Hello,

We sell construction kits online and want a small programmable wheeled robot that the buyer, aged twelve or over, builds from clip-together toy bricks. It drives round a room and finds obstacles by reflected infrared light. We plan 100,000 kits a year, at no more than €50 each from the factory, cells included.

It must fit LEGO bricks, which our buyers own: studs 4.88 mm across on an 8 mm pitch, courses of 9.6 and 3.2 mm, pin holes of 4.9 mm and cross axles of 4.8 mm. It should go together and come apart by hand. Programs arrive from our existing infrared tower.

Built, it has to fit a storage tray 170 mm wide, 165 mm long and 145 mm high, and weigh no more than 700 g with cells. On a hard floor it should run at 0.2 to 0.3 m/s and turn on the spot. It should notice a pale wall 100 mm away and tell left, right and straight ahead apart. We also want a lamp on top that flashes when the robot bumps into something, even with the controller switched off.

It runs on 9 V, like the rest of our range, from cells that any shop sells. One set should last three hours of driving, and changing it should need no tool. The toy has to meet EN 62115.

Returns cost us more than anything else. Children hold a wheel still while the motor runs, push the robot along the floor and tug at its leads. It should survive a wheel held for a minute, and the other two as often as they like. We ship with the cells fitted, and the carton will be dropped from 0.8 m.

Regards,
Product manager

## Design

**What the robot has to withstand**

At the 700 g limit the robot weighs 6.9 N, so each driven wheel carries at most 3.5 N. Driving is light work. The hard cases come from hands: a wheel held at full torque, a fast push that turns the motors into generators, a pulled lead, and a carton drop with heavy cells inside.

**Two driven wheels and a caster**

One motor with steering can't turn on the spot. Four driven wheels can, but they scrub sideways. I use two wheels, each with its own motor, and a caster under the nose.

The controller is 96 mm long. Ahead of the motors, with the wheels at the tail, it would make the robot 96 + 74 = 170 mm long, too much for the tray. So it lies on top of the motors, which stand back to back across the robot. From the middle outward, each side takes 32 mm of motor, 8 of gears, 8 of wall, a 4 mm gap and a 24 mm tyre: 76 mm, or 152 in all.

The gears could run outside the walls at the same width. They would then be open to fingers all round, and the wheel would overhang its bearing by 28 mm instead of 20.

Even inside, the large gears hang below the walls. A guard under the mesh alone would leave the last 28 mm of each gear open from below, where a child who picks up the running robot can get a finger or hair caught. So each guard is 64 mm long, runs under the whole gear and is closed at both ends, which takes a larger mould. Three small bricks on the rear cross plate close the space behind the gear. The gaps that remain are 8 mm wide, too narrow for a finger.

**Gearing for 0.2 to 0.3 m/s**

A common toy motor is about 25 mm long. In a case with 29.4 mm inside, that leaves no room for gears along the shaft. A stock flat motor is 8.8 mm long and leaves 20 mm, enough for three stages of module 0.4: 9 to 26, 10 to 26 and 10 to 26 teeth, or 19.5 to 1. From 7000 rpm and 4.4 mN m stalled, the output gives 360 rpm and, at 90 per cent a stage, 0.06 N m.

On a 68.8 mm tyre 360 rpm would be 1.3 m/s, and a further 3 to 1 would still give 0.43. A 9-tooth pinion on a 39-tooth gear gives 83 rpm, or 0.30 m/s, and 0.23 N m at the wheel. With 8 and 40 teeth on the same centres it would be 0.26 m/s, and under 0.2 below about 7 V at the motor. The output lies 24 mm ahead of the axle and 3.2 mm higher, so the centres are 24.2 mm apart. Tooth shifts of +0.5 and -0.3 mm make up the extra 0.2.

Even with all the weight on the two tyres and a friction coefficient of 1, they slip at 3.5 N × 34.4 mm = 0.12 N m. Only a hand can stall the motor.

**An axle in plain plastic holes**

The axle runs in the lowest wall beam and in an inner beam 32 mm away. The wall takes 3.5 × 52 / 32 = 5.7 N from the wheel and, at the rated 0.078 N m, 4.3 × 24 / 32 = 3.2 N from the gear. Over 4.8 × 6.2 mm that is 0.3 MPa, at no more than 83 rpm. Metal bearings would add cost for nothing.

The acetal cross axle is the tight spot. At stall its 1.8 mm arms see about 234 × 1.8 / 15.2 = 28 MPa in shear, and acetal yields near 38. Its section belongs to the brick system, so I can't thicken it. The sum leaves out the sharp corners between the arms, so it doesn't show that the axle holds. If it twists, the controller's current limit of 0.5 A a motor must come down below the 0.36 A of a stall.

**A caster that doesn't lock**

The controller and motors, half the mass, are centred 24 mm ahead of the axle, and the caster stands 80 mm ahead. It carries roughly 2 N, 5.6 mm off its swivel axis. That offset tilts the turning base. If the base bore on a wide face, its rim would drag. It bears on a small boss of 2.1 mm radius instead, and a 2.4 mm brass kingpin in a 7.6 mm acetal sleeve takes the tilt.

**Seeing left, right and ahead**

One sensor on a turning head needs a third motor and gearbox. Three fixed sensors come from one set of moulds and one board design. The controller needs infrared emitters to answer the tower, so they can also light the scene, through a window that looks out over the nose. The window is drawn; the emitters aren't in the model yet. Two sensors stand 80 mm apart on the walls, and the third sits low in the nose.

**Cells and the bump lamp**

At rated load the two motors draw 0.24 A. A 9 V block of about 0.5 Ah would last two hours at best. Six C cells would add some 250 g and break the mass limit. Six AA cells hold about 2 Ah and weigh 138 g.

A sprung steel contact presses on each end of a cell. Beside it a rib stops the cell after about half a millimetre, so that a dropped carton can't flatten the spring.

The lamp must work with the controller off, so it has two coin cells of its own and a slack coil spring that sways against a pin. EN 62115 keeps coin cells behind a tool, so two captive screws hold the cap.

**Hands, stalls and leads**

A thermistor in each motor carries the 0.12 A of rated load and trips at the 0.36 A of a stall. A push at 0.5 m/s spins the motors at 1.7 times their free speed and would generate about 15 V; a 12 V suppressor on the controller board takes it. Plugs and sensors squeeze the lead's 1.4 mm cores to 1.1 mm, which keeps a tug off the solder.

**Moulding at 100,000 kits**

Bricks, plates and cases are injection-moulded ABS, the bump lamp's clear housing polycarbonate. Studs are 0.08 mm larger than their sockets, which asks for moulds held to 0.02 mm. Walls are straight where they grip and drafted above. Beams need two slides for their pin holes. Repeated elements keep the number of moulds down: eight wall beams, three spacer plates, and one port plate for inputs and outputs alike.

Every gear mesh pairs nylon with acetal. Tyres are pressed rubber, contacts are stamped strip, and metal studs and rivets are headed brass wire. Motors, gear spindles, screws, cells, display and lamps are bought.

**Building and service**

Motors, sensors, plugs, controller and bump lamp leave the factory closed. The buyer joins belly, keel and cross plates, and builds each side with its motor, first wall beam, large gear and axle. Bushes and the inner beam slide on before the sides are pressed in. The small bricks behind the gears, the walls and the nose follow, then the controller, which is pinned to the upper beams. The upper sensors, the plugs on the controller, the lamp, caster and wheels come last.

For new cells the controller lifts off together with the upper courses, and its underside pulls off.

**Check against the brief**

- Size: met. 152 mm wide, about 150 long over the rear leads, 130 high, for a tray of 170 by 165 by 145.
- Mass: estimated at 630 g against 700, to be weighed.
- Speed: 0.30 m/s free at 9 V and 0.2 at 6 V. Floor load and the drop in the controller's diode and bridge take some of it, so the speed on the floor is to be tested. Below 6 V at the motor it is missed, under 0.2. The floor test must still show 0.2 m/s after three hours of driving, and no more than 0.3 on fresh cells. If it doesn't, a faster motor must go in, with its voltage held down by the controller. Turning on the spot: met, as each wheel has its own motor and the caster swivels.
- Wall at 100 mm, in three directions: to be tested.
- LEGO fit: met by the sizes, with studs of 4.88 mm on 8, courses of 9.6 and 3.2, pin holes of 4.9 and axles of 4.8. Hand forces: to be tested.
- Infrared programs: a receiver is planned behind the window, the emitters are still to be added; to be tested with the tower.
- 9 V from common cells: met, six AA cells of 1.5 V. The lamp takes two CR2032 coin cells, and changing them takes a screwdriver. CR2354 cells would be harder to find. The CR2032 are common but hold less than half the charge; how long that lasts is to be tested.
- Three hours: 2 Ah / 0.24 A gives 8 before the electronics' share. That must stay well under 2 / 3 - 0.24 = 0.43 A, as alkaline cells give less than 2 Ah at such a current. The 5 V regulator can give 0.7, so the real draw must be worked out, then tested.
- Cell change without a tool: nothing needs one, but it is clumsy, and the pull by hand is to be tested. The upper courses come off too, and the leads to the motors and the nose sensor are in the way.
- Bump lamp: should close from 0.17 m/s; to be tested.
- EN 62115: coin cells are behind captive screws, and the gears are closed to fingers; the full standard is to be tested, and so is long hair at the gaps round the gears. If it catches, more bricks must close them.
- Held wheel, pushing, tugged leads, carton drop: to be tested. The axle's twist is the first thing to watch.
- €50: not costed; parts, moulds and assembly must be priced before release. The stock motor, plain bearings, shared moulds, fixed sensors and lack of encoders serve it.

Some weak spots stay open. Without encoders, turns are timed and drift as the cells run down. The 14 mm caster wheel will stop at a rug's edge. Whether turns must be exact, which takes encoders, and rugs crossed, which takes a larger wheel, is to be asked of the product manager. Brick heights leave the nose 2.8 degrees up. The bump lamp has no switch, so it also flashes in the parcel van. It must get one, or a pull-out strip under its cells.

design.py (build123d, millimetres) builds the pieces and their assembly, and ends with product, the parts list, where each made piece names the folder of its shop programs. Its other words: bodies: what moves as one, the first standing still; joins: how the copies of a body hold; joints: a tree, each at 0 in the pose drawn; couples: gears, screws, belts and cables; rolls: how it runs on the floor; cables: drawn only; order: each copy with the way it comes from, and how far; show: about six seconds of the product at work; along: threaded on before the wire is fixed; yearly: how many are made in a year; spec: the ratings, loads, sizes and flows of such a product; lead: screwed in along its way; drives: what moves each axis. Part 1 of 3:

FILE: design.py
"""Three-light radar rover: a brick-built robot with two geared drive wheels, a caster and an infrared controller."""
from functools import cache
from math import acos, asin, atan2, copysign, cos, degrees, hypot, pi, radians, sin, sqrt, tan

from build123d import *


# ---- The brick system: every mating face has the sizes of the LEGO stud, tube, pin hole and cross axle
PITCH, BRICK, PLATE, PLAY = 8, 9.6, 3.2, 0.1
STUD_D, STUD_H, STUD_BORE = 4.88, 1.7, 3  # 0.08 larger than its socket: the clutch, which needs moulds held to 0.02
SOCKET_D, SOCKET_H, LOW_SOCKET = 4.8, 2.1, 1.8
WALL, THIN_WALL, ROOF = 1.5, 1.2, 1.1
TUBE_D, TUBE_BORE, POST_D = 6.51, 4.6, 3.2
HOLE_D, HOLE_Z, HOLE_BOSS_D, RECESS_D, RECESS_H = 4.9, 5.8, 6.9, 6.2, 0.8
AXLE_D, AXLE_ARM, AXLE_GRIP, AXLE_PLAY = 4.8, 1.8, 0.06, 0.08
AXLE_NOSE, CROSS_MOUTH = (1.9, 0.6), 0.4  # lead-ins: radius and length of an axle's end, and depth of a cross bore's mouth
MODULE_W = PITCH - 2 * PLAY
DRAFT, ROUND_DRAFT = 0.5, 1  # on deep flat and round walls
SLOPE, ROUND_SLOPE = tan(radians(DRAFT)), tan(radians(ROUND_DRAFT))
LEAD_IN = 0.2
PIN_SEAT, RUBBER_SEAT = 0.991, 0.975  # of the size that they grip: a plastic hole on a metal pin, a tyre on its hub
STAKE_SPREAD, STAKE_H, RIVET_PLAY = 1.5, 0.6, 0.04  # a staked end: its width in shanks, its height, and the play of its hole
BARB, LATCH = 0.25, 0.4  # how far a contact's barb stands out, and how deep a catch engages

# ---- Chassis: y runs back from the front of the walls, z up from their underside
WALL_X, LINER_X, LENGTH = 44, 36, 128
COURSES = 4
DECK_Z = COURSES * BRICK
TOP_Z = DECK_Z + 2 * BRICK
KEEL_Z = -PLATE - BRICK
UPPER_Y, RISER_Y, BROW_Y, BELLY_Y, KEEL_Y = 64, 24, 4, 72, 24
BEARER_X, TIE_Y = 12, 108
PIN_YS = (40, 80)
CORNER_R, DRUM_R, DRUM_X = 32, 16, 24
GUARD_X, GUARD_Y, GUARD_ROW, GUARD_LIP = 32, 80, 12, 1.6
GUARD_L = 8  # in studs: under the whole wheel gear
SCREEN_AT, SCREEN_COURSES = (32, 116), 3  # behind each wheel gear, and higher than it

# ---- Wheels
AXLE_Y, AXLE_L, AXLE_FROM, WHEEL_X = 88, 63.8, 7.4, 64
TYRE_R, TYRE_W, TREAD_W, TREAD_H, TREAD_BLOCKS = 34.4, 24, 22, 0.7, 36
RIM_R, RIM_W, BED_R, BED_W, HUB_HOLES = 20.7, 22, 21.5, 16.6, 6
BUSH_D, BUSH_WAIST = 7.4, 6.6
BUSH_XS, GEAR_X = (20, 28), 36

# ---- Caster
SWIVEL_Y, SWIVEL_TURN, TRAIL, FORK_DROP = 8, 30, 5.6, 9.8
CASTER_R, CASTER_W, CASTER_HUB_R = 7, 4, 4.3
FORK_T, FORK_GAP, FORK_W = 1.6, 5, 8
DISC_R, DISC_T, DISC_SLEEVE, THRUST_BOSS, END_FLOAT = 8.2, 1, 7.6, (2.1, 0.25), 0.2
TURNTABLE_T = PLATE - DISC_T
# Shouldered rivets as (diameter, length) of head, shank and tail
KINGPIN = ((3.6, 0.6), (2.4, DISC_SLEEVE + END_FLOAT), (1.8, TURNTABLE_T))
CASTER_PIN = ((3.2, 0.5), (2, (FORK_W + FORK_GAP) / 2 + 0.05), (1.5, (FORK_W - FORK_GAP) / 2))

# ---- Gears as (module, teeth, shift, addendum): 39 to 9 outside the motor, 19.5 to 1 in three stages inside
WHEEL_GEAR, DRIVE_PINION = (1, 39, -0.3, 1), (1, 9, 0.5, 0.7)
INNER_WHEEL, INNER_PINION, MOTOR_PINION = (0.4, 26, -0.4, 1), (0.4, 10, 0.4, 0.85), (0.4, 9, 0.5, 0.8)
PRESSURE_ANGLE, BACKLASH, ROOT_FILLET = 20, 0.08, 0.3  # backlash off each wheel, and the fillet, in modules


def polar(length, angle, start=(0, 0)):
    return start[0] + length * cos(radians(angle)), start[1] + length * sin(radians(angle))


def centres(a, b):
    return a[0] * ((a[1] + b[1]) / 2 + a[2] + b[2])


# ---- Gear motor: x runs out along its shaft, and shafts are placed by (y, z)
MOTOR_Y, MOTOR_W, MOTOR_STEP_Z, MOTOR_H = 64, 31.8, 16, 22.4
MOTOR_MID = 2 * PITCH
MOTOR_FLOOR = SOCKET_H + THIN_WALL
BULGE_FLOOR = KEEL_Z + LOW_SOCKET + 1
OUTPUT_AT = (0, 9)
SPLIT_Z = OUTPUT_AT[1]
CLUSTER_AT = polar(centres(INNER_WHEEL, INNER_PINION), 0, OUTPUT_AT)
ROTOR_AT = polar(centres(INNER_WHEEL, MOTOR_PINION), -107, OUTPUT_AT)
CAN_D, CAN_FROM, CAN_TO, CAN_BOSS, SHAFT_D, SHAFT_FLAT, TERMINAL_COLLAR = 24.4, 1.6, 10.4, (6.2, 0.8), 1.5, 0.2, 0.3
CAN_SCREW, CAN_SCREW_YS, CAN_THREAD_L = (1.6, 3), (-8, 8), 2.5
ARMATURE_D, ARMATURE_L = 18, 4.6
MOTOR_PLATE_W, MOTOR_PLATE_Z, MOTOR_PLATE_X = 29, (-2.2, 12.2), CAN_TO + THIN_WALL
# Along the shafts: where each gear begins, where its pinion takes over, and where it ends
PINION_XS, FIRST_XS, CLUSTER_XS, OUTPUT_XS = (11.8, 14.2), (12, 14, 17.9), (14.6, 17.4, 23.9), (18, 23.9)
THRUST_COLLAR = 0.3
GEARBOX_X = OUTPUT_XS[1] + THRUST_COLLAR + PLAY
GEARBOX_TOP, SLEEVE_D, JOURNAL_PLAY, SPINDLE_D, SPINDLE_L, SPINDLE_SEAT = 17, 7, 0.08, 1.5, 14, 1.5
CLUSTER_SPINDLE_X = GEARBOX_X + SPINDLE_SEAT - SPINDLE_L
SPINDLE_ROOM = 0.7  # beyond each spindle's outer end, for the longest pin that ISO 2338 allows
SPINDLE_BOSS_R, SPINDLE_BOSS_H = 1.7, 1.2  # on the motor plate, round the output shaft's spindle
PILLARS, SPIGOT_D = ((-13, 4.9), (13, 4.9)), 1.5
MOTOR_SCREWS, MOTOR_SCREW_Z = ((28.4, 13), (28.4, -13), (3.6, 13)), 5.6
MOTOR_CONTACTS, TAG_TURNS = ((12, -4), (4, 4)), (-90, 0)
TAG_W, TAG_LEG = 4.6, (6, 1.6)
FUSE_BOARD, FUSE_BOARD_AT = (15, 6.8, 0.8), (ROTOR_AT[0] - 2.4, -5.9)
FUSE_TERMINALS, FUSE_PADS = ((-1.2, -1.7), (6, -1.7)), ((-5.6, 1.8), (5.8, 1.8))
RAIL = 1.6

# ---- Controller, from the middle of its underside
RCX_Y, RCX_Z, RCX_W, RCX_L, RCX_H, RCX_WALL = 64, MOTOR_H, 63.8, 95.8, 38.4, 1.6
TRAY_H, SEAM_Z, BOX_FROM = 19.6, 22.4, 4.2
RCX_ROOF_Z = RCX_H - RCX_WALL
RCX_HOLE_Z, RCX_HOLE_L = TOP_Z - BRICK + HOLE_Z - RCX_Z, 7
INPUT_Y, OUTPUT_Y, PORT_XS, PORT_T = -24, 16, (16, 0, -16), 1.4
PORT_CONTACTS = [(x + d, d) for x in PORT_XS for d in (4, -4)]
SHANK_D, SHOULDER_D = 1.5, 2.4
STAKE_D = STAKE_SPREAD * SHANK_D
RCX_STUD_ROWS = {-44: (4, 12, 20), -36: (4, 12, 20), 28: (4, 12, 20), 36: (12, 20)}  # y, and x on either side
SHOULDER_SEAM_Y, SHOULDER_SEAM = 8, (0.5, 0.3)
WINDOW_W, DISPLAY_Y, DISPLAY, DISPLAY_BOW = 47.4, -4, (31, 10.8), 1
DISPLAY_PINS = [(2.54 * (i - 1.5), y) for y in (-6, 6) for i in range(4)]
KEYS = {"View key": (23.7, -8.6), "Power key": (23.7, 2.5), "Program key": (-23.7, -8.6), "Run key": (-23.7, 2.5)}
KEY_W, KEY_L, KEY_PROUD, SQUARE_KEY_R, OVAL_KEY_R = 8, 5.2, 1.4, 1, 2.5
KEY_BODY_L, KEY_FOOT, KEY_VENT = 6.2, (2.1, 1.35), (1, 0.3)
# The web's two faces, each from its foot to the key's body, as (distance outside the body, z); the body hangs 0.25 over a switch 2 high
WEB_OUTSIDE, WEB_INSIDE = ((1.8, KEY_FOOT[1]), (0, 2.7)), ((1.3, 1.05), (-0.3, 2.25))
JACK_D, JACK_Z, JACK_NOTCH = 9.2, 32.1, 2.2
SOUND_D, SOUND_XS = 2, (21, 24.5, 28)
BOARD, BOARD_Z = (59.6, 89, 1.6), 24
BOARD_TOP = BOARD_Z + BOARD[2]
PORT_SPRING_D, PORT_SPRING_WIRE, WELL_R, WELL_L = 2.4, 0.3, 2.4, 7.4
PORT_SPRING_L = RCX_H - PORT_T - STAKE_H - BOARD_TOP
RCX_SCREWS, RCX_SCREW_Z = [(x, y) for x in (-19, 19) for y in (-38, 38)], 22
BOARD_POSTS, BATTERY_PADS = ((-20, -3), (20, -3)), ((-13, -13), (-13, -9.5))
CELL_D, CELL_L, CELL_PITCH, CELL_Z = 14.3, 50.3, 14.7, 10.45  # IEC LR6
CELL_YS = [CELL_PITCH * (i - 2.5) for i in range(6)]
CELL_PIP, CELL_FLOAT, STOP_Y, STOP_T = 1.2, 0.5, 3.9, 1.6  # a rib beside each contact stops the cell before the tongue can take a set
STRIP_R = 0.8
CONTACT_X, CONTACT_T, TONGUE_W, TAIL_W, TAIL_L, CROSSBAR = 29.35, 0.2, 5, 3, 3.4, 1.2
TONGUE = [(14.6, 80, STRIP_R), (0.4, 81, STRIP_R), (5.55, 45, STRIP_R), (2, 0, 0)]  # straight, bend, inner radius: a hairpin that ramps the cell in
TAIL = [(0, TAIL_W / 2), (-0.4, TAIL_W / 2), (-0.4, TAIL_W / 2 + BARB), (-1.1, TAIL_W / 2), (-TAIL_L, TAIL_W / 2 - LEAD_IN)]  # one barbed edge
LID_PLAY, LID_CATCH_W, LID_CATCH_Z = 0.2, 6, (12.5, 14.6)
BRIDGES = [(1, -2 * CELL_PITCH), (1, 0), (1, 2 * CELL_PITCH), (-1, -CELL_PITCH), (-1, CELL_PITCH)]
END_CONTACTS = [(-1, CELL_YS[0]), (-1, CELL_YS[-1])]

# ---- Plugs, leads and light sensors
CORE_D, CORE_GAP = 1.4, 0.72
LEAD_SLOT, LEAD_CLAMP = 3.1, 1.1  # jaws squeeze the twin lead to this height, and so take a pull off its solder
PLUG_H, PLUG_FLOOR, PLUG_ROOM, FINGER_SLOT, PLUG_JAW_Y = 6.4, LOW_SOCKET + 1, (13.8, 12.8), 1, 3
PLUG_SPLIT, PLUG_LEAD_Z = PLUG_H - THIN_WALL, PLUG_FLOOR + LEAD_CLAMP / 2
PLUG_WINDOW, PLUG_WINDOW_X = (3, 0.5, 1.8), 4.4  # two recesses opposite the lead: width, depth and height
PLUG_CONTACTS = ((4, 4), (-4, -4))
STRIP_X, STRIP_FLANGE, FINGER_W = 1.5, 4.4, 4.5
FINGER = [(4.78, 94, 0.4), (3.4, -28, 0.4), (0.45, 0, 0)]
SENSOR_X, LAMP_X, LAMP_Y, LAMP_Z, LAMP_NOTCH, LAMP_RECESS = 40, 3.8, -10.6, 5.85, 3.3, 0.15
SENSOR_BOARD, SENSOR_BOARD_AT, SENSOR_PEGS = (11.6, 22, 1), (2, 4.6), ((-3.9, 9), (3.9, 9))
SENSOR_PADS, SENSOR_JAW_Y, PEG_D = ((-1.1, 9.2), (1.1, 9.2)), 13.3, 1.5
SENSOR_LEAD_Z = SENSOR_BOARD_AT[1] + SENSOR_BOARD[2] + CORE_D / 2
SENSOR_NOTCH = (LEAD_SLOT, SENSOR_LEAD_Z + LEAD_CLAMP / 2 - PLATE)
SENSOR_RIB_YS = (-4, 11)

# ---- Bump flasher
FLASHER_AT, CUP_R, CUP_H, CUP_FLANGE, CAP_R, CAP_FROM, CAP_SHOULDER, CAP_TOP = (9.5, 32), 15.5, 14.2, 3, 18, 11.2, 21.5, 26.5
FLASHER_WALL, CUP_RIBS, COIN_PLAY = 1.3, 8, 0.15
FLASHER_GRID_X = PITCH - FLASHER_AT[0]  # the middle row of clutch tubes
FLASHER_SCREWS, FLASHER_BOSS_W = [(FLASHER_GRID_X, y) for y in (-13.5, 13.5)], 4  # the cells can't be reached without a driver
FLASHER_SCREW, SCREW_PITCH, SCREW_WAIST, SCREW_PILOT = (1.7, 20), 0.64, (1.2, 14), 1.45
COIN_D, COIN_H, COIN_Z = 20, 3.2, 6.8  # IEC CR2032
COIN_SEAT = 5.7  # top of the ribs that carry the strap under the cells
FLASHER_BOARD_R, FLASHER_BOARD_T, FLASHER_BOARD_Z = 14, 1, COIN_Z + 2 * COIN_H
FLASHER_BOARD_FLAT = 11.55  # clears the screw bosses
FLASHER_LAMP_X, LEG_PITCH = 12.7, 2.5  # the joints of lamps and strap lie outside the play of the upper cell's can
STRAP_R, STRAP_TURN, STRAP_W, STRAP_T, STRAP_TIP = 13, 45, 5, 0.4, (0.8, 1.9)
STRAP = [(8.2, 93.5, STRIP_R), (11.5, 0, 0)]
TRIGGER_D, TRIGGER_WIRE, TRIGGER_L, TRIGGER_PIN = 3.4, 0.2, 8, (1.5, 10)  # closes in a bump from 0.17 m/s

# The caster is a little taller than the wheels, so the chassis stands nose up by TILT.
CASTER_BACK = AXLE_Y - SWIVEL_Y + TRAIL * cos(radians(SWIVEL_TURN))
CASTER_DOWN = HOLE_Z - KEEL_Z + PLATE + FORK_DROP
TILT = degrees(atan2(CASTER_DOWN, CASTER_BACK) - asin((TYRE_R - CASTER_R) / hypot(CASTER_BACK, CASTER_DOWN)))
CHASSIS = Pos(0, AXLE_Y, TYRE_R) * Rot(-TILT, 0, 0) * Pos(0, -AXLE_Y, -HOLE_Z)
SIDES = (1, -1)  # the robot's left, then its right
LOW, HIGH = (Align.CENTER, Align.CENTER, Align.MIN), (Align.CENTER, Align.CENTER, Align.MAX)
CUT = Mode.SUBTRACT


# ======== Features that the pieces share
def grid(nx, ny, centre=(0, 0)):
    return [(centre[0] + PITCH * (i - (nx - 1) / 2), centre[1] + PITCH * (j - (ny - 1) / 2)) for i in range(nx) for j in range(ny)]


def level(points, z):
    return Locations(*[(x, y, z) for x, y in points])


def span(studs):
    return studs * PITCH - 2 * PLAY


def pad(width, length, centre=(0, 0), z=0, radius=0):
    """A level rectangle."""
    with BuildSketch(Plane.XY.offset(z)) as sketch:
        with Locations(centre):
            RectangleRounded(width, length, radius) if radius else Rectangle(width, length)
    return sketch.sketch


def turned(profile):
    """The solid that an outline of (radius, z) corners sweeps about z."""
    with BuildPart() as body:
        with BuildSketch(Plane.XZ):
            Polygon(*profile, align=None)
        revolve(axis=Axis.Z)
    return body.part


@cache
def stud(hollow):
    inner, outer = STUD_BORE / 2 if hollow else 0, STUD_D / 2
    return turned([(inner, 0), (outer, 0), (outer, STUD_H - LEAD_IN), (outer - LEAD_IN, STUD_H), (inner, STUD_H)])


def add_studs(points, z, hollow=False):
    shape = stud(hollow)
    with level(points, z):
        add(shape)


def add_tubes(points, height, z=0):
    """Clutch tubes under a roof: straight where they grip, drafted above."""
    bore, outer, grip = TUBE_BORE / 2, TUBE_D / 2, min(height, SOCKET_H)
    grow = (height - grip) * ROUND_SLOPE
    drafted = [(outer + grow, height), (bore - grow, height)] if grow > 0.001 else []
    shape = turned([(bore, 0), (outer, 0), (outer, grip), *drafted, (bore, grip)])
    with level(points, z):
        add(shape)


def cut_room(inside, height, draft=DRAFT):
    """The hollow of a brick: straight where it grips the studs, drafted above."""
    extrude(inside, SOCKET_H, dir=(0, 0, 1), mode=CUT)
    if height > SOCKET_H + 0.01:
        extrude(inside.moved(Pos(0, 0, SOCKET_H)), height - SOCKET_H, taper=draft, mode=CUT)


def cross(grip=0):
    """The section of a cross axle, or of an opening round it."""
    with BuildSketch() as sketch:
        Rectangle(2 * AXLE_D, AXLE_ARM - grip)
        Rectangle(AXLE_ARM - grip, 2 * AXLE_D)
        Circle((AXLE_D - grip) / 2, mode=Mode.INTERSECT)
    return sketch.sketch


def cross_bore():
    """Grips the tips of one pair of arms and has play elsewhere, so that the hub springs oval and a hand slides it along the axle"""
    with BuildSketch() as gripping:
        Rectangle(2 * AXLE_D, AXLE_ARM + AXLE_PLAY)
        Circle((AXLE_D - AXLE_GRIP) / 2, mode=Mode.INTERSECT)
    with BuildSketch() as sketch:
        Rectangle(AXLE_ARM + AXLE_PLAY, 2 * AXLE_D)
        Circle((AXLE_D + AXLE_PLAY) / 2, mode=Mode.INTERSECT)
        add(gripping.sketch)
    return sketch.sketch


def cut_cross_mouth(z, way):
    """The lead-in of a cross bore that opens at z, upward (1) or downward (-1)."""
    sections = [section.moved(Pos(0, 0, height)).face() for section, height in ((cross(-CROSS_MOUTH), z), (cross_bore(), z - way * CROSS_MOUTH))]
    loft(sections, ruled=True, mode=CUT)


def hole_boss(z, top, length):
    """The boss round a pin hole that runs along y, carried up to the roof so that the core draws."""
    radius = HOLE_BOSS_D / 2
    spread = radius + (top - z) * tan(radians(1))
    with BuildPart() as boss:
        with BuildSketch(Plane.XZ):
            with BuildLine():
                Polyline((-radius, z), (-spread, top), (spread, top), (radius, z))
                ThreePointArc((radius, z), (0, z - radius), (-radius, z))
            make_face()
        extrude(amount=length / 2, both=True)
    return boss.part


def teeth(gear):
    """An involute wheel with one tooth on +x."""
    module, count, shift, addendum = gear
    angle, pitch = radians(PRESSURE_ANGLE), module * count / 2
    base, root, tip = pitch * cos(angle), pitch + module * (shift - 1.25), pitch + module * (shift + addendum)
    thickness, foot = module * (pi / 2 + 2 * shift * tan(angle) - BACKLASH), max(base, root)

    def flank(radius, side):
        roll = acos(base / max(radius, foot))
        return polar(radius, side * degrees(thickness / (2 * pitch) + tan(angle) - angle - tan(roll) + roll))

    with BuildSketch() as tooth:
        with BuildLine():
            for side in SIDES:
                ThreePointArc(*[flank(r, side) for r in (foot, 0.55 * foot + 0.45 * tip, tip)])
                Line(flank(foot, side), flank(root - module / 2, side))
            for radius in (tip, root - module / 2):
                Line(flank(radius, -1), flank(radius, 1))
        make_face()
    with BuildSketch() as sketch:
        Circle(root)
        with PolarLocations(0, count):
            add(tooth.sketch)
        if shift < 0:  # a negative shift thins these teeth at the root
            fillet([corner for corner in sketch.vertices() if abs(hypot(corner.X, corner.Y) - root) < 0.001], ROOT_FILLET * module)
    return sketch.sketch


def bent_strip(runs, width, thickness):
    """A strip that starts along +x on z = 0 and follows runs of (straight, bend, inner radius)."""
    point, heading = (0, 0), 0
    upper = lambda p, h: polar(thickness, h + 90, p)
    with BuildPart() as strip:
        with BuildSketch(Plane.XZ):
            with BuildLine():
                Line(point, upper(point, heading))
                for straight, bend, radius in runs:
                    end = polar(straight, heading, point)
                    Line(point, end)
                    Line(upper(point, heading), upper(end, heading))
                    point = end
                    if bend:
                        reach = radius + thickness if bend > 0 else -radius
                        centre = polar(reach, heading + 90, point)
                        arc = [(polar(reach, h - 90, centre), h) for h in (heading, heading + bend / 2, heading + bend)]
                        ThreePointArc(*[p for p, h in arc])
                        ThreePointArc(*[upper(p, h) for p, h in arc])
                        point, heading = arc[-1]
                Line(point, upper(point, heading))
            make_face()
        extrude(amount=width / 2, both=True)
    return strip.part


# ======== Bricks, plates and beams: origin in the middle of the underside, length along x
def block(nx, ny, height):
    with BuildPart() as piece:
        extrude(pad(span(nx), span(ny)), height, taper=DRAFT)
        room = height - ROOF
        cut_room(pad(span(nx) - 2 * WALL, span(ny) - 2 * WALL), room)
        if ny > 1:
            add_tubes(grid(nx - 1, ny - 1), room)
        else:
            drafted = [(POST_D / 2 + (room - SOCKET_H) * ROUND_SLOPE, room), (0, room)] if height > PLATE else [(0, SOCKET_H)]
            post = turned([(0, 0), (POST_D / 2, 0), (POST_D / 2, SOCKET_H), *drafted])
            with level(grid(nx - 1, 1), 0):
                add(post)
        add_studs(grid(nx, ny), height)
    return piece.part


def beam(length):
    """A brick one stud wide with a counterbored pin hole between each two studs."""
    holes, boss = grid(length - 1, 1), hole_boss(HOLE_Z, BRICK - ROOF, MODULE_W - WALL)
    with BuildPart() as piece:
        extrude(pad(span(length), MODULE_W), BRICK, taper=DRAFT)
        cut_room(pad(span(length) - 2 * WALL, MODULE_W - 2 * WALL), BRICK - ROOF)
        with level(holes, 0):
            add(boss)
            Cylinder(POST_D / 2, HOLE_Z - HOLE_D / 2 - 0.4, align=LOW)
        for side in SIDES:
            with Locations(*[Plane((x, side * MODULE_W / 2, HOLE_Z), z_dir=(0, side, 0)) for x, _ in holes]):
                CounterBoreHole(HOLE_D / 2, RECESS_D / 2, RECESS_H, MODULE_W / 2)
        add_studs(grid(length, 1), BRICK, hollow=True)
    return piece.part


def make_wall_beam():
    return beam(16)


def make_upper_beam():
    return beam(14)


def make_riser_beam():
    return beam(4)


def make_bearer_beam():
    return beam(6)  # the axle's inner bearing


def make_cross_plate():
    return block(12, 2, PLATE)


def make_belly_plate():
    return block(12, 4, PLATE)


def make_keel_brick():
    return block(6, 4, BRICK)


def make_spacer_plate():
    return block(4, 2, PLATE)


def make_tie_plate():
    return block(8, 1, PLATE)


def make_brow_plate():
    return block(12, 1, PLATE)


def make_lintel_plate():
    return block(10, 1, PLATE)


def make_tail_brick():
    return block(12, 1, BRICK)


def make_hanger_brick():
    return block(GUARD_L, 1, BRICK)


def make_screen_brick():
    return block(2, 1, BRICK)  # keeps fingers off the wheel gear from behind


def make_chin_plate():
    return block(8, 2, PLATE)


def make_nose_brick():
    return block(4, 2, BRICK)


def make_nose_plate():
    return block(6, 2, PLATE)


def make_roof_plate():
    return block(6, 4, PLATE)


CORNER_NOTCHES, WEDGE_NOTCHES = ((12, 28), (28, 12)), ((12, 20), (20, 12))


def make_corner_brick():
    """Quarter-round brick 4 x 4, origin at its square corner."""
    def quarter(inset):
        with BuildSketch() as sketch:
            Circle(CORNER_R - inset)
            with Locations((inset, inset)):
                Rectangle(CORNER_R, CORNER_R, align=Align.MIN, mode=Mode.INTERSECT)
        return sketch.sketch

    with BuildPart() as piece:
        extrude(quarter(PLAY), BRICK, taper=ROUND_DRAFT)
        cut_room(quarter(PLAY + WALL), BRICK - ROOF, ROUND_DRAFT)
        add_tubes([p for p in grid(3, 3, (16, 16)) if sum(p) <= CORNER_R], BRICK - ROOF)
        for rib in ((4, 1.2, (3.2, 24)), (1.2, 4, (24, 3.2)), (1.2, 2.6, (8, 20)), (2.6, 1.2, (20, 8))):
            extrude(pad(*rib, BRICK - ROOF), SOCKET_H + ROOF - BRICK, taper=ROUND_DRAFT)
        with level(CORNER_NOTCHES, 0):
            Cylinder(SOCKET_D / 2, SOCKET_H, align=LOW, mode=CUT)
        add_studs([p for p in grid(4, 4, (16, 16)) if hypot(*p) + STUD_D / 2 < CORNER_R], BRICK)
    return piece.part


def make_wedge_brick():
    """Brick 3 x 3 with one corner cut off, origin at the corner opposite."""
    def outline(inset):
        far, diagonal = 3 * PITCH - inset, 4 * PITCH - inset * sqrt(2)
        with BuildSketch() as sketch:
            Polygon((inset, inset), (far, inset), (far, diagonal - far), (diagonal - far, far), (inset, far), align=None)
        return sketch.sketch

    with BuildPart() as piece:
        extrude(outline(PLAY), BRICK, taper=DRAFT)
        cut_room(outline(PLAY + WALL), BRICK - ROOF)
        add_tubes([(8, 8), (16, 8), (8, 16)], BRICK - ROOF)
        with level(WEDGE_NOTCHES, 0):
            Cylinder(SOCKET_D / 2, SOCKET_H, align=LOW, mode=CUT)
        add_studs([p for p in grid(3, 3, (12, 12)) if sum(p) < 4 * PITCH], BRICK)
    return piece.part


DRUM_HOLE_FROM = 4.4


def drum_notches():
    """Where the studs of the four corners cross the round wall."""
    return [pad(6, SOCKET_D, (DRUM_R, 0)).rotate(Axis.Z, turn) for turn in range(45, 360, 90)]


def make_drum_brick():
    """Round brick 4 x 4 with a pin hole on each of four sides."""
    rim_studs = [(x, y) for x, y in grid(4, 4) if hypot(x, y) < DRUM_R]
    boss, lean = hole_boss(HOLE_Z, BRICK - ROOF, 2 * DRUM_R - 1.8), BRICK * ROUND_SLOPE
    with BuildPart() as piece:
        Cone(DRUM_R, DRUM_R - lean, BRICK, align=LOW)
        Cone(DRUM_R - WALL, DRUM_R - WALL - lean, BRICK - ROOF, align=LOW, mode=CUT)
        add_tubes([p for p in grid(3, 3) if p.count(0) == 1], HOLE_Z)
        add(turned([(0, 0), (TUBE_D / 2, 0), (TUBE_D / 2, SOCKET_H), (TUBE_D / 2 + 0.08, HOLE_Z), (0, HOLE_Z)]))
        add(boss)
        add(boss, rotation=(0, 0, 90))
        for turn in range(45, 360, 90):  # a rib on each side of each notch
            for side in SIDES:
                extrude(pad(2.4, 1.1, (DRUM_R - 2.2, side * 3), BRICK - ROOF).rotate(Axis.Z, turn), ROOF - BRICK, taper=DRAFT)
        with level([p for p in rim_studs if hypot(*p) > PITCH], 0):
            Cylinder(SOCKET_D / 2, SOCKET_H, align=LOW, mode=CUT)
        for notch in drum_notches():
            extrude(notch, SOCKET_H, mode=CUT)
        Cone(TUBE_BORE / 2 + 0.04, TUBE_BORE / 2 - 0.11, BRICK - ROOF, align=LOW, mode=CUT)
        extrude(cross(-0.1).moved(Pos(0, 0, BRICK)), -ROOF, mode=CUT)
        for turn in range(0, 360, 90):
            with Locations(Plane((*polar(DRUM_HOLE_FROM, turn), HOLE_Z), z_dir=(*polar(1, turn), 0))):
                Cone(HOLE_D / 2 - 0.2, HOLE_D / 2, DRUM_R - DRUM_HOLE_FROM, align=LOW, mode=CUT)
        add_studs(rim_studs, BRICK, hollow=True)
    return piece.part


def make_gear_guard():
    """Inverted double slope 8 x 4: a trough along y between two rows of raised studs, with a raised wall at each end."""
    knee, row, length = BRICK - GUARD_LIP, (GUARD_ROW, 0), span(GUARD_L)
    with BuildPart() as pockets:  # core out each slope from above, down to an even wall
        for place in grid(1, GUARD_L - 1, row):
            extrude(pad(5.2, 2.9, place, BRICK), PLATE - BRICK, taper=ROUND_DRAFT)
        with level(grid(1, GUARD_L, row), BRICK + STUD_H):
            Cone(STUD_BORE / 2 - 0.16, STUD_BORE / 2, BRICK + STUD_H - PLATE, align=HIGH)
        split(bisect_by=Plane((span(2) / 2, 0, 0), z_dir=(-1, 0, 1)).offset(WALL))
        mirror(about=Plane.YZ)
    with BuildPart() as piece:
        loft([pad(span(2), length - 2 * knee * SLOPE).face(), pad(span(4), length, z=knee).face()])
        extrude(pad(span(4), length, z=knee), GUARD_LIP)
        extrude(pad(2 * PITCH, length - 2 * WALL, z=BRICK), PLATE - BRICK, taper=1, mode=CUT)
        for side in SIDES:  # end walls, raised between the hanger bricks past the underside of the cross plate
            extrude(pad(span(2), WALL, (0, side * (length - WALL) / 2), BRICK), BRICK - PLATE / 2, taper=DRAFT)
        cut_room(pad(span(2) - 2 * WALL, length - 2 * WALL), SOCKET_H)
        add_tubes(grid(1, GUARD_L - 1), SOCKET_H)
        add_studs([(side * x, y) for x, y in grid(1, GUARD_L, row) for side in SIDES], BRICK)
        add(pockets.part, mode=CUT)
    return piece.part


PIN_L, PIN_BORE, PIN_COLLAR_R, PIN_SLOT = 15.8, 3.2, 2.95, (1, 5.6)
PIN_LIP, PIN_LIP_XS, PIN_RIDGE = 0.15, (7.1, 7.35, 7.5), (0.4, 5, 0.03)  # the lip's height over the hole and its ramps; a ridge's radius, length and grip


def make_friction_pin():
    """Hollow connector pin along x, with a collar in the middle and a slit end each way.
    Ridges grip the hole. The lips are crescents that die out beside the slit and are ramped both ways, so that fingers push it in and pull it out."""
    shank, end, (foot, crest, nose), (ridge_r, ridge_l, grip) = AXLE_D / 2, PIN_L / 2, PIN_LIP_XS, PIN_RIDGE
    lift = HOLE_D / 2 + PIN_LIP - shank
    half = [(PIN_COLLAR_R, 0.7), (shank, 0.7), (shank, nose), (shank - lift, end), (PIN_BORE / 2, end)]
    body = turned([*half, (PIN_BORE / 2 - 0.1, 0), *[(r, -z) for r, z in half[::-1]]])
    lip = turned([(shank - 2 * lift, foot), (shank - lift, foot), (shank, crest), (shank, nose), (shank - lift, end), (shank - 2 * lift, end)])
    with BuildPart() as piece:
        add(body, rotation=(0, 90, 0))
        for side in SIDES:
            with Locations((0, -lift, 0), (0, lift, 0)):
                add(lip, rotation=(0, side * 90, 0))
            with Locations((0, side * (HOLE_D / 2 + grip - ridge_r), 0)):
                Cylinder(ridge_r, 2 * ridge_l, rotation=(0, 90, 0))
        with Locations((-end, 0, 0), (end, 0, 0)):
            Box(2 * PIN_SLOT[1], PIN_SLOT[0], PITCH, mode=CUT)
    return piece.part


# ======== Wheels and outer gearing: axis along z, which points outward on the robot
def pointed(start, end):
    """The round within which a cross axle lies between two ends on z, with a lead-in at each."""
    (nose, ramp), full = AXLE_NOSE, AXLE_D / 2 + 0.1
    return turned([(0, start), (nose, start), (full, start + ramp), (full, end - ramp), (nose, end), (0, end)])


def make_axle():
    """Cross axle along x."""
    with BuildPart() as piece:
        extrude(Plane.YZ * cross(), AXLE_L / 2, both=True)
        add(pointed(-AXLE_L / 2, AXLE_L / 2), rotation=(0, 90, 0), mode=Mode.INTERSECT)
    return piece.part


def make_bush():
    with BuildPart() as piece:
        Cylinder(BUSH_D / 2, MODULE_W)
        Cylinder(BUSH_D / 2, MODULE_W - 3, mode=CUT)
        Cylinder(BUSH_WAIST / 2, MODULE_W)
        extrude(cross_bore(), MODULE_W, both=True, mode=CUT)
        for side in SIDES:
            cut_cross_mouth(side * MODULE_W / 2, side)
    return piece.part


GEAR_FACE, GEAR_WEB, GEAR_RIM_R, GEAR_HUB_R, PINION_FACE = 3.8, 1.8, 16.1, 3.7, 4.4


def make_wheel_gear():
    bore, wheel = cross_bore(), teeth(WHEEL_GEAR)
    with BuildPart() as piece:
        with BuildSketch():
            Circle(GEAR_RIM_R)
            with Locations(*[(x, y) for x, y in grid(4, 4) if abs(x) != abs(y)]):
                Circle(HOLE_D / 2, mode=CUT)
            with Locations((0, 0), *[polar(PITCH, turn) for turn in range(0, 360, 90)]):
                add(bore, mode=CUT)
        extrude(amount=GEAR_WEB / 2, both=True)
        with BuildSketch():
            Circle(GEAR_HUB_R)
            add(bore, mode=CUT)
        extrude(amount=MODULE_W / 2, both=True)
        with BuildSketch(Plane.XY.offset(-GEAR_FACE / 2)):
            add(wheel)
            Circle(GEAR_RIM_R, mode=CUT)
        extrude(amount=GEAR_FACE)
        cut_cross_mouth(-MODULE_W / 2, -1)
    return piece.part


def make_drive_pinion():
    with BuildPart() as piece:
        extrude(teeth(DRIVE_PINION), PINION_FACE / 2, both=True)
        Cylinder(3.22, MODULE_W)
        extrude(cross_bore(), MODULE_W, both=True, mode=CUT)
        cut_cross_mouth(-MODULE_W / 2, -1)
    return piece.part


HUB_DISC, HUB_NOSE, HUB_GRIP = (-0.8, 1.5), 7.5, 5.8


def make_hub():
    """Deep-dished wheel with six pin holes round a cross bore, which narrows at the nose and so stops on the axle's end."""
    edge, bed, (back, face) = RIM_W / 2, BED_W / 2, HUB_DISC
    with BuildPart() as bore:
        add(pointed(-edge, AXLE_FROM + AXLE_L - WHEEL_X))
        Cylinder(AXLE_NOSE[0], RIM_W)
        extrude(cross_bore(), RIM_W, both=True, mode=Mode.INTERSECT)
    with BuildPart() as piece:
        add(turned([(0, HUB_NOSE), (3.9, HUB_NOSE), (4.1, face), (17.9, face), (18.4, edge), (RIM_R, edge), (RIM_R, bed), (BED_R - 0.15, bed), (BED_R, 0),
                    (BED_R - 0.15, -bed), (RIM_R, -bed), (RIM_R, -edge), (18.9, -edge), (18.7, back), (4.7, back), (4.5, -edge), (3.3, -edge),
                    (3.05, HUB_NOSE - HUB_GRIP), (0, HUB_NOSE - HUB_GRIP)]))
        add(bore.part, mode=CUT)
        cut_cross_mouth(HUB_NOSE - HUB_GRIP, -1)
        with Locations((0, 0, face)), PolarLocations(PITCH, HUB_HOLES):
            CounterBoreHole(HOLE_D / 2, RECESS_D / 2, 0.6, 4)
    return piece.part


def make_tyre():
    """Hollow tyre with five rows of tread blocks; its beads are stretched onto the hub."""
    casing, side, step = TYRE_R - TREAD_H, TYRE_W / 2, 360 / TREAD_BLOCKS
    centre = [(0, -3), (2.6, -1.4), (2.6, 1.4), (0, 3), (-2.6, 1.4), (-2.6, -1.4)]
    shoulder = [(0, 5.2), (2.6, 6.8), (2.6, side), (-2.6, side), (-2.6, 6.8)]
    chevron = [(-2.7, 3.7), (0, 2.1), (2.7, 3.7), (2.7, 4.6), (0, 6.2), (-2.7, 4.6)]
    with BuildPart() as crown:
        with BuildSketch(Plane.XZ):
            with BuildLine():
                Polyline((TYRE_R, 0), (TYRE_R, 8))
                TangentArc((TYRE_R, 8), (TYRE_R - 1.1, TREAD_W / 2), tangent=(0, 1))
                Polyline((TYRE_R - 1.1, TREAD_W / 2), (31.4, TREAD_W / 2), (31.4, 0))
                mirror(about=Plane.XZ)
            make_face()
        revolve(axis=Axis.Z)
    with BuildPart() as tread:
        for outline, turn in ((centre, 0), (chevron, step / 2), (shoulder, 0)):
            with BuildSketch(Plane.YZ.rotated((0, 0, turn)).offset(32)):
                Polygon(*outline, align=None)
                mirror(about=Plane.XZ)
            extrude(amount=3)
        add(crown.part, mode=Mode.INTERSECT)
    with BuildPart() as piece:
        with BuildSketch(Plane.XZ):
            with BuildLine():
                bead = RUBBER_SEAT * RIM_R
                Polyline((31, 0), (31, 7.8), (29.6, 9.3), (24, 9.3), (22.4, BED_W / 2), (bead, BED_W / 2), (bead, 10.7), (21.6, 11.2))
                ThreePointArc((21.6, 11.2), (26.5, side), (31.8, 11.55))
                ThreePointArc((31.8, 11.55), (33.1, 10.5), (casing, 8.6))
                Line((casing, 8.6), (casing, 0))
                mirror(about=Plane.XZ)
            make_face()
        revolve(axis=Axis.Z)
        with PolarLocations(0, TREAD_BLOCKS):
            add(tread.part)
    return piece.part


# ======== Caster: z = 0 is the top of the fork
def rivet_outline(head, shank, tail):
    """A shouldered rivet before staking: the shoulder lies at z = 0 and the tail points up."""
    (head_r, head_h), (shank_r, shank_l), (tail_r, tail_l) = [(d / 2, length) for d, length in (head, shank, tail)]
    return [(0, -shank_l - head_h), (head_r, -shank_l - head_h), (head_r, -shank_l), (shank_r, -shank_l), (shank_r, 0), (tail_r, 0), (tail_r, tail_l), (0, tail_l)]


def staked_rivet(head, shank, tail):
    with BuildPart() as piece:
        add(turned(rivet_outline(head, shank, tail)))
        with Locations((0, 0, tail[1])):
            Cylinder(STAKE_SPREAD * tail[0] / 2, STAKE_H, align=LOW)
    return piece.part


def make_kingpin():
    return staked_rivet(*KINGPIN)


def make_caster_pin():
    return staked_rivet(*CASTER_PIN)


def make_turntable_disc():
    """Its sleeve reaches up into a tube of the keel, and takes the caster's tilt on the kingpin's small radius"""
    with BuildPart() as piece:
        Cylinder(DISC_R, DISC_T, align=LOW)
        Cone(2.22, 2.14, DISC_SLEEVE, align=LOW)
        Cylinder((KINGPIN[1][0] + PLAY) / 2, DISC_SLEEVE, align=LOW, mode=CUT)
        add_studs(grid(2, 2), DISC_T)
    return piece.part


def make_turntable_base():
    """Turns with the kingpin and bears on the disc by a small boss; each socket grips its stud along three lines"""
    boss_r, boss_h = THRUST_BOSS
    with BuildSketch() as socket:
        RegularPolygon(SOCKET_D / 2, 3, major_radius=False)
        Circle(SOCKET_D / 2 + 0.3, mode=Mode.INTERSECT)
    with BuildPart() as piece:
        extrude(pad(span(2), span(2)), TURNTABLE_T - boss_h)
        Cylinder(boss_r, TURNTABLE_T, align=LOW)
        Cylinder((KINGPIN[2][0] + RIVET_PLAY) / 2, TURNTABLE_T, align=LOW, mode=CUT)
        with BuildSketch():
            with PolarLocations(PITCH / sqrt(2), 4, 45):
                add(socket.sketch)
        extrude(amount=TURNTABLE_T, mode=CUT)
    return piece.part


FORK_HOLES = [(d + RIVET_PLAY) / 2 for d, _ in CASTER_PIN[1:]]  # radii for the shank in one leg and the tail in the other


def make_caster_fork():
    nose, front = 2.1, -span(2) / 2
    with BuildPart() as piece:
        with BuildSketch(Plane.YZ):
            with BuildLine():
                heel = polar(nose, -30, (-TRAIL, -FORK_DROP))
                Polyline((-TRAIL - nose, -FORK_DROP), (front, -FORK_T), (0.5, -FORK_T), heel)
                ThreePointArc(heel, (-TRAIL, -FORK_DROP - nose), (-TRAIL - nose, -FORK_DROP))
            make_face()
            with Locations((-TRAIL, -FORK_DROP)):
                Circle(FORK_HOLES[1], mode=CUT)
        extrude(amount=FORK_W, both=True)
        with Locations(Plane((0, -TRAIL, -FORK_DROP), z_dir=(-1, 0, 0))):
            Cylinder(FORK_HOLES[0], FORK_W, align=LOW, mode=CUT)
        extrude(pad(FORK_W + 0.16, 3 * PITCH, z=-FORK_T), -12, taper=DRAFT, mode=Mode.INTERSECT)
        extrude(pad(FORK_GAP + 0.06, 3 * PITCH, z=-FORK_T - 12), 12, taper=DRAFT, mode=CUT)
        extrude(pad(span(2), span(2)), -FORK_T)
        Cylinder(STAKE_SPREAD * KINGPIN[2][0] / 2 + 0.25, STAKE_H + PLAY, align=HIGH, mode=CUT)  # room for the kingpin's staked end
        add_studs(grid(2, 2), 0)
    return piece.part


def make_caster_hub():
    bore, half = CASTER_PIN[1][0] / 2 + 0.1, CASTER_W / 2
    side = [(CASTER_HUB_R - 0.2, half), (3.2, half), (3, 0.8), (2.2, 0.8), (2.05, half + 0.3), (bore, half + 0.3)]
    with BuildPart() as piece:
        add(turned([(CASTER_HUB_R, 0), *side, *[(r, -z) for r, z in side[::-1]]]))
    return piece.part


def make_caster_tyre():
    half, seat = CASTER_W / 2, RUBBER_SEAT * CASTER_HUB_R
    with BuildPart() as piece:
        with BuildSketch(Plane.XZ):
            with BuildLine():
                Polyline((CASTER_R - half, half), (seat - 0.2, half), (seat, 0), (seat - 0.2, -half), (CASTER_R - half, -half))
                ThreePointArc((CASTER_R - half, -half), (CASTER_R, 0), (CASTER_R - half, half))
            make_face()
        revolve(axis=Axis.Z)
    return piece.part


# ======== Gear motor
def screw_corner(x, y, z):
    """The block that fills a corner of the motor's case round a screw."""
    return pad(5.6, 5.4, (x, y), z, 0.5)


def make_motor_base():
    """Lower half of the case: stud sockets under the front, and under the bulge for the can, which stands on the belly plate."""
    inside, rear, front = MOTOR_W - 2 * THIN_WALL, (PITCH, 0), (3 * PITCH, 0)
    socket = (span(2) - 2 * WALL, span(4) - 2 * WALL)
    with BuildPart() as cradle:
        extrude(pad(1.4, inside + 1, (CAN_TO - 1.4, 0), BULGE_FLOOR), ROTOR_AT[1] - BULGE_FLOOR, taper=DRAFT)
        with Locations(Plane.YZ), Locations(ROTOR_AT):
            Cylinder(CAN_D / 2 - 0.03, 4 * PITCH, mode=CUT)
    with BuildPart() as piece:
        extrude(pad(MOTOR_W, MOTOR_W, (MOTOR_MID, 0), SPLIT_Z), -SPLIT_Z, taper=DRAFT)
        extrude(pad(span(2), MOTOR_W, rear, SPLIT_Z), KEEL_Z - SPLIT_Z, taper=DRAFT)
        extrude(pad(inside, inside, (MOTOR_MID, 0), SPLIT_Z), MOTOR_FLOOR - SPLIT_Z, taper=DRAFT, mode=CUT)
        extrude(pad(span(2) - 2 * THIN_WALL, inside, rear, SPLIT_Z), BULGE_FLOOR - SPLIT_Z, taper=DRAFT, mode=CUT)
        for centre, z, depth in ((front, 0, SOCKET_H), (rear, KEEL_Z, LOW_SOCKET)):
            extrude(pad(*socket, centre, z), depth, mode=CUT)
            add_tubes(grid(1, 3, centre), depth, z)
        for side in SIDES:
            extrude(pad(span(2), RAIL + 0.4, (3 * PITCH, side * (MOTOR_W + RAIL - 0.4) / 2), SPLIT_Z), -RAIL)
        add(cradle.part)
        for x, y in MOTOR_SCREWS:
            floor, underside = (MOTOR_FLOOR, 0) if x > MOTOR_MID else (BULGE_FLOOR, KEEL_Z)
            extrude(screw_corner(x, y, floor), SPLIT_Z - floor, taper=DRAFT)
            with Locations((x, y, MOTOR_SCREW_Z)):
                Cone(1.66 + (MOTOR_SCREW_Z - underside) * SLOPE, 1.66, MOTOR_SCREW_Z - underside, align=HIGH, mode=CUT)
                Cylinder(0.95, SPLIT_Z, align=LOW, mode=CUT)
        with Locations(Plane((MOTOR_W, *OUTPUT_AT), z_dir=(1, 0, 0))):
            Cylinder(SLEEVE_D / 2, 4, mode=CUT)
    return piece.part


def make_motor_case():
    """Upper half of the case: studs on the front, a step for the plug behind."""
    inside, front = MOTOR_W - 2 * THIN_WALL, (3 * PITCH, 0)
    with BuildPart() as piece:
        extrude(pad(MOTOR_W, MOTOR_W, (MOTOR_MID, 0), SPLIT_Z), MOTOR_STEP_Z - SPLIT_Z, taper=DRAFT)
        extrude(pad(span(2), MOTOR_W, front, SPLIT_Z), MOTOR_H - SPLIT_Z, taper=DRAFT)
        extrude(pad(inside, inside, (MOTOR_MID, 0), SPLIT_Z), MOTOR_STEP_Z - THIN_WALL - SPLIT_Z, taper=DRAFT, mode=CUT)
        extrude(pad(span(2) - 2 * THIN_WALL, inside, front, SPLIT_Z), MOTOR_H - THIN_WALL - SPLIT_Z, taper=DRAFT, mode=CUT)
        extrude(pad(5, 1.2, ((CAN_FROM + CAN_TO) / 2, ROTOR_AT[0]), ROTOR_AT[1] + CAN_D / 2), 1)  # holds the can down
        for side in SIDES:  # guides that keep the gearbox plate against the corner blocks
            extrude(pad(THIN_WALL, 2, (GEARBOX_X - THIN_WALL / 2, side * (inside / 2 - 0.4)), MOTOR_H - THIN_WALL), SPLIT_Z + THIN_WALL - MOTOR_H, taper=DRAFT)
        for x, y in MOTOR_SCREWS:
            roof = (MOTOR_H if x > MOTOR_MID else MOTOR_STEP_Z) - THIN_WALL
            extrude(screw_corner(x, y, roof), SPLIT_Z - roof, taper=DRAFT)
            with Locations((x, y, SPLIT_Z)):
                Cone(0.7, 0.7 - (roof - SPLIT_Z) * SLOPE, roof - SPLIT_Z, align=LOW, mode=CUT)
        with Locations(Plane((MOTOR_W, *OUTPUT_AT), z_dir=(1, 0, 0))):
            Cylinder(SLEEVE_D / 2, 4, mode=CUT)
        add_studs(grid(2, 4, front), MOTOR_H)
        add_studs([p for p in grid(2, 2, (PITCH, 0)) if p not in MOTOR_CONTACTS], MOTOR_STEP_Z)
        with level(MOTOR_CONTACTS, MOTOR_STEP_Z):
            Hole((SHOULDER_D + RIVET_PLAY) / 2, 2)
    return piece.part


SLEEVE_L = MOTOR_W + PLAY - GEARBOX_X
JOURNAL_R, SPINDLE_SEAT_D = AXLE_D / 2 + 0.02, SPINDLE_D + 0.03
CLUSTER_BORE, CLUSTER_LAND, PINION_GRIP, SPIGOT_GRIP = SPINDLE_D + 0.08, 7.8, 0.03, 0.05
CAN_SCREWS = [(ROTOR_AT[0] + y, ROTOR_AT[1]) for y in CAN_SCREW_YS]


def make_gearbox():
    """Outer bearing plate of the gears, with two pillars for the motor plate; its x and y are the motor's y and z"""
    reach, spigot = GEARBOX_X - MOTOR_PLATE_X, SPIGOT_D / 2
    tip = PLAY - reach - THIN_WALL
    pillar = turned([(0, tip), (spigot - LEAD_IN, tip), (spigot, tip + LEAD_IN), (spigot, -reach), (1.15, -reach), (1.3, 0), (0, 0)])
    with BuildPart() as piece:
        extrude(pad(MOTOR_W - 2 * THIN_WALL - 0.2, GEARBOX_TOP - MOTOR_FLOOR, (0, (GEARBOX_TOP + MOTOR_FLOOR) / 2)), THIN_WALL)
        with Locations(OUTPUT_AT):
            Cone(SLEEVE_D / 2 + SLEEVE_L * ROUND_SLOPE, SLEEVE_D / 2, SLEEVE_L, align=LOW)
            Cone(JOURNAL_R + JOURNAL_PLAY + SLEEVE_L * ROUND_SLOPE, JOURNAL_R + JOURNAL_PLAY, SLEEVE_L, align=LOW, mode=CUT)
        with Locations(CLUSTER_AT):
            Cone(1.9, 1.8, SPINDLE_SEAT + SPINDLE_ROOM + THIN_WALL, align=LOW)
            Cylinder(SPINDLE_SEAT_D / 2, SPINDLE_SEAT + SPINDLE_ROOM, align=LOW, mode=CUT)
        with Locations(*PILLARS):
            add(pillar)
    return piece.part


def make_motor_plate():
    """Inner bearing plate: it takes the can by its pilot boss and two screws, and grips both spindles; its x and y are the motor's y and z"""
    (low, high), boss = MOTOR_PLATE_Z, CLUSTER_XS[0] - PLAY - CAN_TO
    with BuildPart() as piece:
        with BuildSketch():
            with Locations((0, (low + high) / 2)):
                RectangleRounded(MOTOR_PLATE_W, high - low, 1)
            for points, diameter in (([ROTOR_AT], CAN_BOSS[0] + RIVET_PLAY), (CAN_SCREWS, CAN_SCREW[0] + 0.2), (PILLARS, SPIGOT_D - SPIGOT_GRIP)):
                with Locations(*points):
                    Circle(diameter / 2, mode=CUT)
        extrude(amount=THIN_WALL)
        with Locations(polar(0.4, 0, CLUSTER_AT)):  # off centre, to clear the first wheel
            Cone(1.95, 1.9, boss, align=LOW)
        with level([CLUSTER_AT], CLUSTER_SPINDLE_X - CAN_TO):
            Cylinder(PIN_SEAT * SPINDLE_D / 2, boss, align=LOW, mode=CUT)
        with level([OUTPUT_AT], THIN_WALL):
            Cone(SPINDLE_BOSS_R, SPINDLE_BOSS_R - SPINDLE_BOSS_H * ROUND_SLOPE, SPINDLE_BOSS_H, align=LOW)
        with Locations(OUTPUT_AT):
            Cylinder(PIN_SEAT * SPINDLE_D / 2, THIN_WALL + SPINDLE_BOSS_H, align=LOW, mode=CUT)
    return piece.part


def make_output_shaft():
    """The last gear, its journal and the cross axle that carries the drive pinion. Its inner end runs on a spindle, shuts it in and thrusts on the first cluster."""
    face, journal, land = OUTPUT_XS[1] - OUTPUT_XS[0], MOTOR_W + 2 * PLAY - OUTPUT_XS[1], CAN_TO + SPINDLE_L + SPINDLE_ROOM - OUTPUT_XS[0]
    end, bore, core = face + journal + MODULE_W, CLUSTER_BORE / 2, face - 1.6
    with BuildPart() as axle:
        extrude(cross().moved(Pos(0, 0, face + journal)), MODULE_W)
        add(pointed(0, end), mode=Mode.INTERSECT)
    with BuildPart() as piece:
        extrude(teeth(INNER_WHEEL), face)
        Cylinder(SLEEVE_D / 2, face + THRUST_COLLAR, align=LOW)
        with Locations((0, 0, face)):
            Cone(JOURNAL_R + journal * ROUND_SLOPE, JOURNAL_R, journal, align=LOW)
        add(axle.part)
        add(turned([(0, 0), (bore + LEAD_IN, 0), (bore, LEAD_IN), (bore, land), (bore - 0.15, land), (bore - 0.2, face + journal - 1.7), (0, face + journal - 1.7)]), mode=CUT)
        add(turned([(1.9, 0), (3.4, 0), (3.3, core), (2, core)]), mode=CUT)
    return piece.part


def make_first_cluster():
    """Wheel and pinion that run loose on the output shaft's spindle. The wheel is recessed over the motor plate's boss, and thrusts on its end."""
    _, step, end = [x - FIRST_XS[0] for x in FIRST_XS]
    recess = MOTOR_PLATE_X + SPINDLE_BOSS_H + PLAY - FIRST_XS[0]
    with BuildPart() as piece:
        extrude(teeth(INNER_WHEEL), step)
        extrude(teeth(INNER_PINION).moved(Pos(0, 0, step)), end - step)
        Cylinder(CLUSTER_BORE / 2, end, align=LOW, mode=CUT)
        Cone(SPINDLE_BOSS_R + 3 * PLAY, SPINDLE_BOSS_R + 2 * PLAY, recess, align=LOW, mode=CUT)
        with Locations((0, 0, recess)):
            Cone(CLUSTER_BORE / 2 + LEAD_IN, CLUSTER_BORE / 2, LEAD_IN, align=LOW, mode=CUT)
    return piece.part

def make_cluster_gear():
    _, step, end = [x - CLUSTER_XS[0] for x in CLUSTER_XS]
    length = end + THRUST_COLLAR
    with BuildPart() as piece:
        extrude(teeth(INNER_WHEEL), step)
        extrude(teeth(INNER_PINION).moved(Pos(0, 0, step)), end - step)
        Cylinder(1.6, length, align=LOW)
        Cylinder(CLUSTER_BORE / 2, length, align=LOW, mode=CUT)
        Cone(CLUSTER_BORE / 2 + 0.08, CLUSTER_BORE / 2, length - CLUSTER_LAND, align=LOW, mode=CUT)
    return piece.part


def shaft_section(grip=0):
    """The motor's shaft with its flat, or the bore that grips it."""
    with BuildSketch() as sketch:
        Circle((SHAFT_D - grip) / 2)
        with Locations(((SHAFT_D - grip) / 2 - SHAFT_FLAT, 0)):
            Rectangle(SHAFT_D, SHAFT_D, align=(Align.MIN, Align.CENTER), mode=CUT)
    return sketch.sketch


def make_motor_pinion():
    face = PINION_XS[1] - PINION_XS[0]
    with BuildPart() as piece:
        extrude(teeth(MOTOR_PINION), face)
        extrude(shaft_section(PINION_GRIP), face, mode=CUT)
        Cone(SHAFT_D / 2 + 0.1, SHAFT_D / 2 - 0.3, 0.4, align=LOW, mode=CUT)
    return piece.part


CAN_L = CAN_TO - CAN_FROM


def make_motor_can():
    """Stator of the bought flat motor: a pilot boss and two tapped holes in its face, and two terminals in insulating collars."""
    with BuildPart() as piece:
        Cylinder(CAN_D / 2, CAN_L, align=LOW)
        chamfer(piece.edges().filter_by(GeomType.CIRCLE), 0.4)
        Cylinder(CAN_BOSS[0] / 2, CAN_L + CAN_BOSS[1], align=LOW)
        with Locations((0, 0, 0.4)):
            Cylinder(SHAFT_D / 2 + 0.02, CAN_L + CAN_BOSS[1], align=LOW, mode=CUT)
        with Locations((0, 0, 1)):
            Cylinder(ARMATURE_D / 2 + 0.3, ARMATURE_L + 0.4, align=LOW, mode=CUT)
        with level([(y, 0) for y in CAN_SCREW_YS], CAN_L):
            Hole(CAN_SCREW[0] / 2, CAN_THREAD_L)
        with level([(u + FUSE_BOARD_AT[0] - ROTOR_AT[0], v + FUSE_BOARD_AT[1] - ROTOR_AT[1]) for u, v in FUSE_TERMINALS], CAN_L):
            Cylinder(0.4, 1.5, align=LOW)
            Cylinder(1, TERMINAL_COLLAR, align=LOW)
    return piece.part


def make_motor_rotor():
    with BuildPart() as piece:
        with Locations((0, 0, 0.5)):
            Cylinder(SHAFT_D / 2, PINION_XS[0] - CAN_FROM - 0.5, align=LOW)
        extrude(shaft_section().moved(Pos(0, 0, PINION_XS[0] - CAN_FROM)), PINION_XS[1] - PINION_XS[0])
        with Locations((0, 0, 1.2)):
            Cylinder(ARMATURE_D / 2, ARMATURE_L, align=LOW)
    return piece.part


def contact_stud(*shanks):
    """Outline of a metal stud, whose shanks of (diameter, length) follow each other downward."""
    outer, z, steps = STUD_D / 2, 0, []
    for diameter, length in shanks:
        steps += [(diameter / 2, z), (diameter / 2, z - length)]
        z -= length
    return [(0, z), *steps[::-1], (outer, 0), (outer, STUD_H - LEAD_IN), (outer - LEAD_IN, STUD_H), (0, STUD_H)]


def make_motor_stud():
    """Its shoulder goes through the roof of a motor or a plug, and its end is staked over a tag or strip, metal on metal"""
    with BuildPart() as piece:
        add(turned(contact_stud((SHOULDER_D, THIN_WALL), (SHANK_D, CONTACT_T), (STAKE_D, STAKE_H))))
    return piece.part


def make_port_stud():
    """Its shank is staked under the port plate"""
    with BuildPart() as piece:
        add(turned(contact_stud((SHANK_D, PORT_T), (STAKE_D, STAKE_H))))
    return piece.part


def tag_outline():
    half, (length, width) = TAG_W / 2, TAG_LEG
    side = [(-half, half / 2), (-half / 2, half), (half / 2, half), (half + 0.4, width / 2), (length, width / 2)]
    return [(x, -y) for x, y in side] + side[::-1]


def make_solder_tag():
    """Its wire is soldered on before it is staked, so that no iron comes near the case"""
    with BuildPart() as piece:
        with BuildSketch():
            Polygon(*tag_outline(), align=None)
            Circle((SHANK_D + RIVET_PLAY) / 2, mode=CUT)
        extrude(amount=CONTACT_T)
    return piece.part


def bare_board(size, holes):
    with BuildPart() as piece:
        with BuildSketch():
            Rectangle(*size[:2])
            for points, diameter in holes:
                with Locations(*points):
                    Circle(diameter / 2, mode=CUT)
        extrude(amount=size[2])
    return piece.part


ANCHOR_HOLE, LAMP_HOLE, LEAD_HOLE, SHANK_HOLE, SCREW_HOLE = 0.6, 0.8, 1, 1.7, 2.5


def make_fuse_board():
    return bare_board(FUSE_BOARD, [(FUSE_TERMINALS, LEAD_HOLE)])


# ======== Controller
TRAY_ROOM = (RCX_W - 2 * THIN_WALL, RCX_L - 2 * THIN_WALL)
RCX_HOLE_YS = [y - RCX_Y for y in PIN_YS]
LID_WINDOW_W = LID_CATCH_W + 0.6


def make_battery_lid():
    """The controller's black underside: a tray with stud sockets that snaps over the battery box."""
    with BuildPart() as piece:
        extrude(pad(RCX_W, RCX_L, z=TRAY_H), -TRAY_H, taper=DRAFT)
        extrude(pad(*TRAY_ROOM, z=TRAY_H), SOCKET_H + THIN_WALL - TRAY_H, taper=DRAFT, mode=CUT)
        cut_room(pad(RCX_W - 2 * WALL, RCX_L - 2 * WALL), SOCKET_H)
        add_tubes(grid(7, 11), SOCKET_H)
        extrude(pad(2 * RCX_W, LID_WINDOW_W, z=LID_CATCH_Z[0]), LID_CATCH_Z[1] - LID_CATCH_Z[0], mode=CUT)  # windows for the catches
    return piece.part


CELL_MINUS = SIDES * 3  # the side on which each cell has its minus end


def cell_stop(face):
    """A rib from the cell bay's wall at +x to its face, with a lead-in at the mouth."""
    back, knee = CONTACT_X + 0.5, BOX_FROM + 4
    lean = (TRAY_H - knee) * ROUND_SLOPE
    sections = [(face - lean, STOP_T, TRAY_H), (face, STOP_T - 0.25, knee), (CONTACT_X - 1, STOP_T - 0.35, BOX_FROM)]
    with BuildPart() as rib:
        loft([pad(back - x, width, ((back + x) / 2, 0), z).face() for x, width, z in sections], ruled=True)
    return rib.part
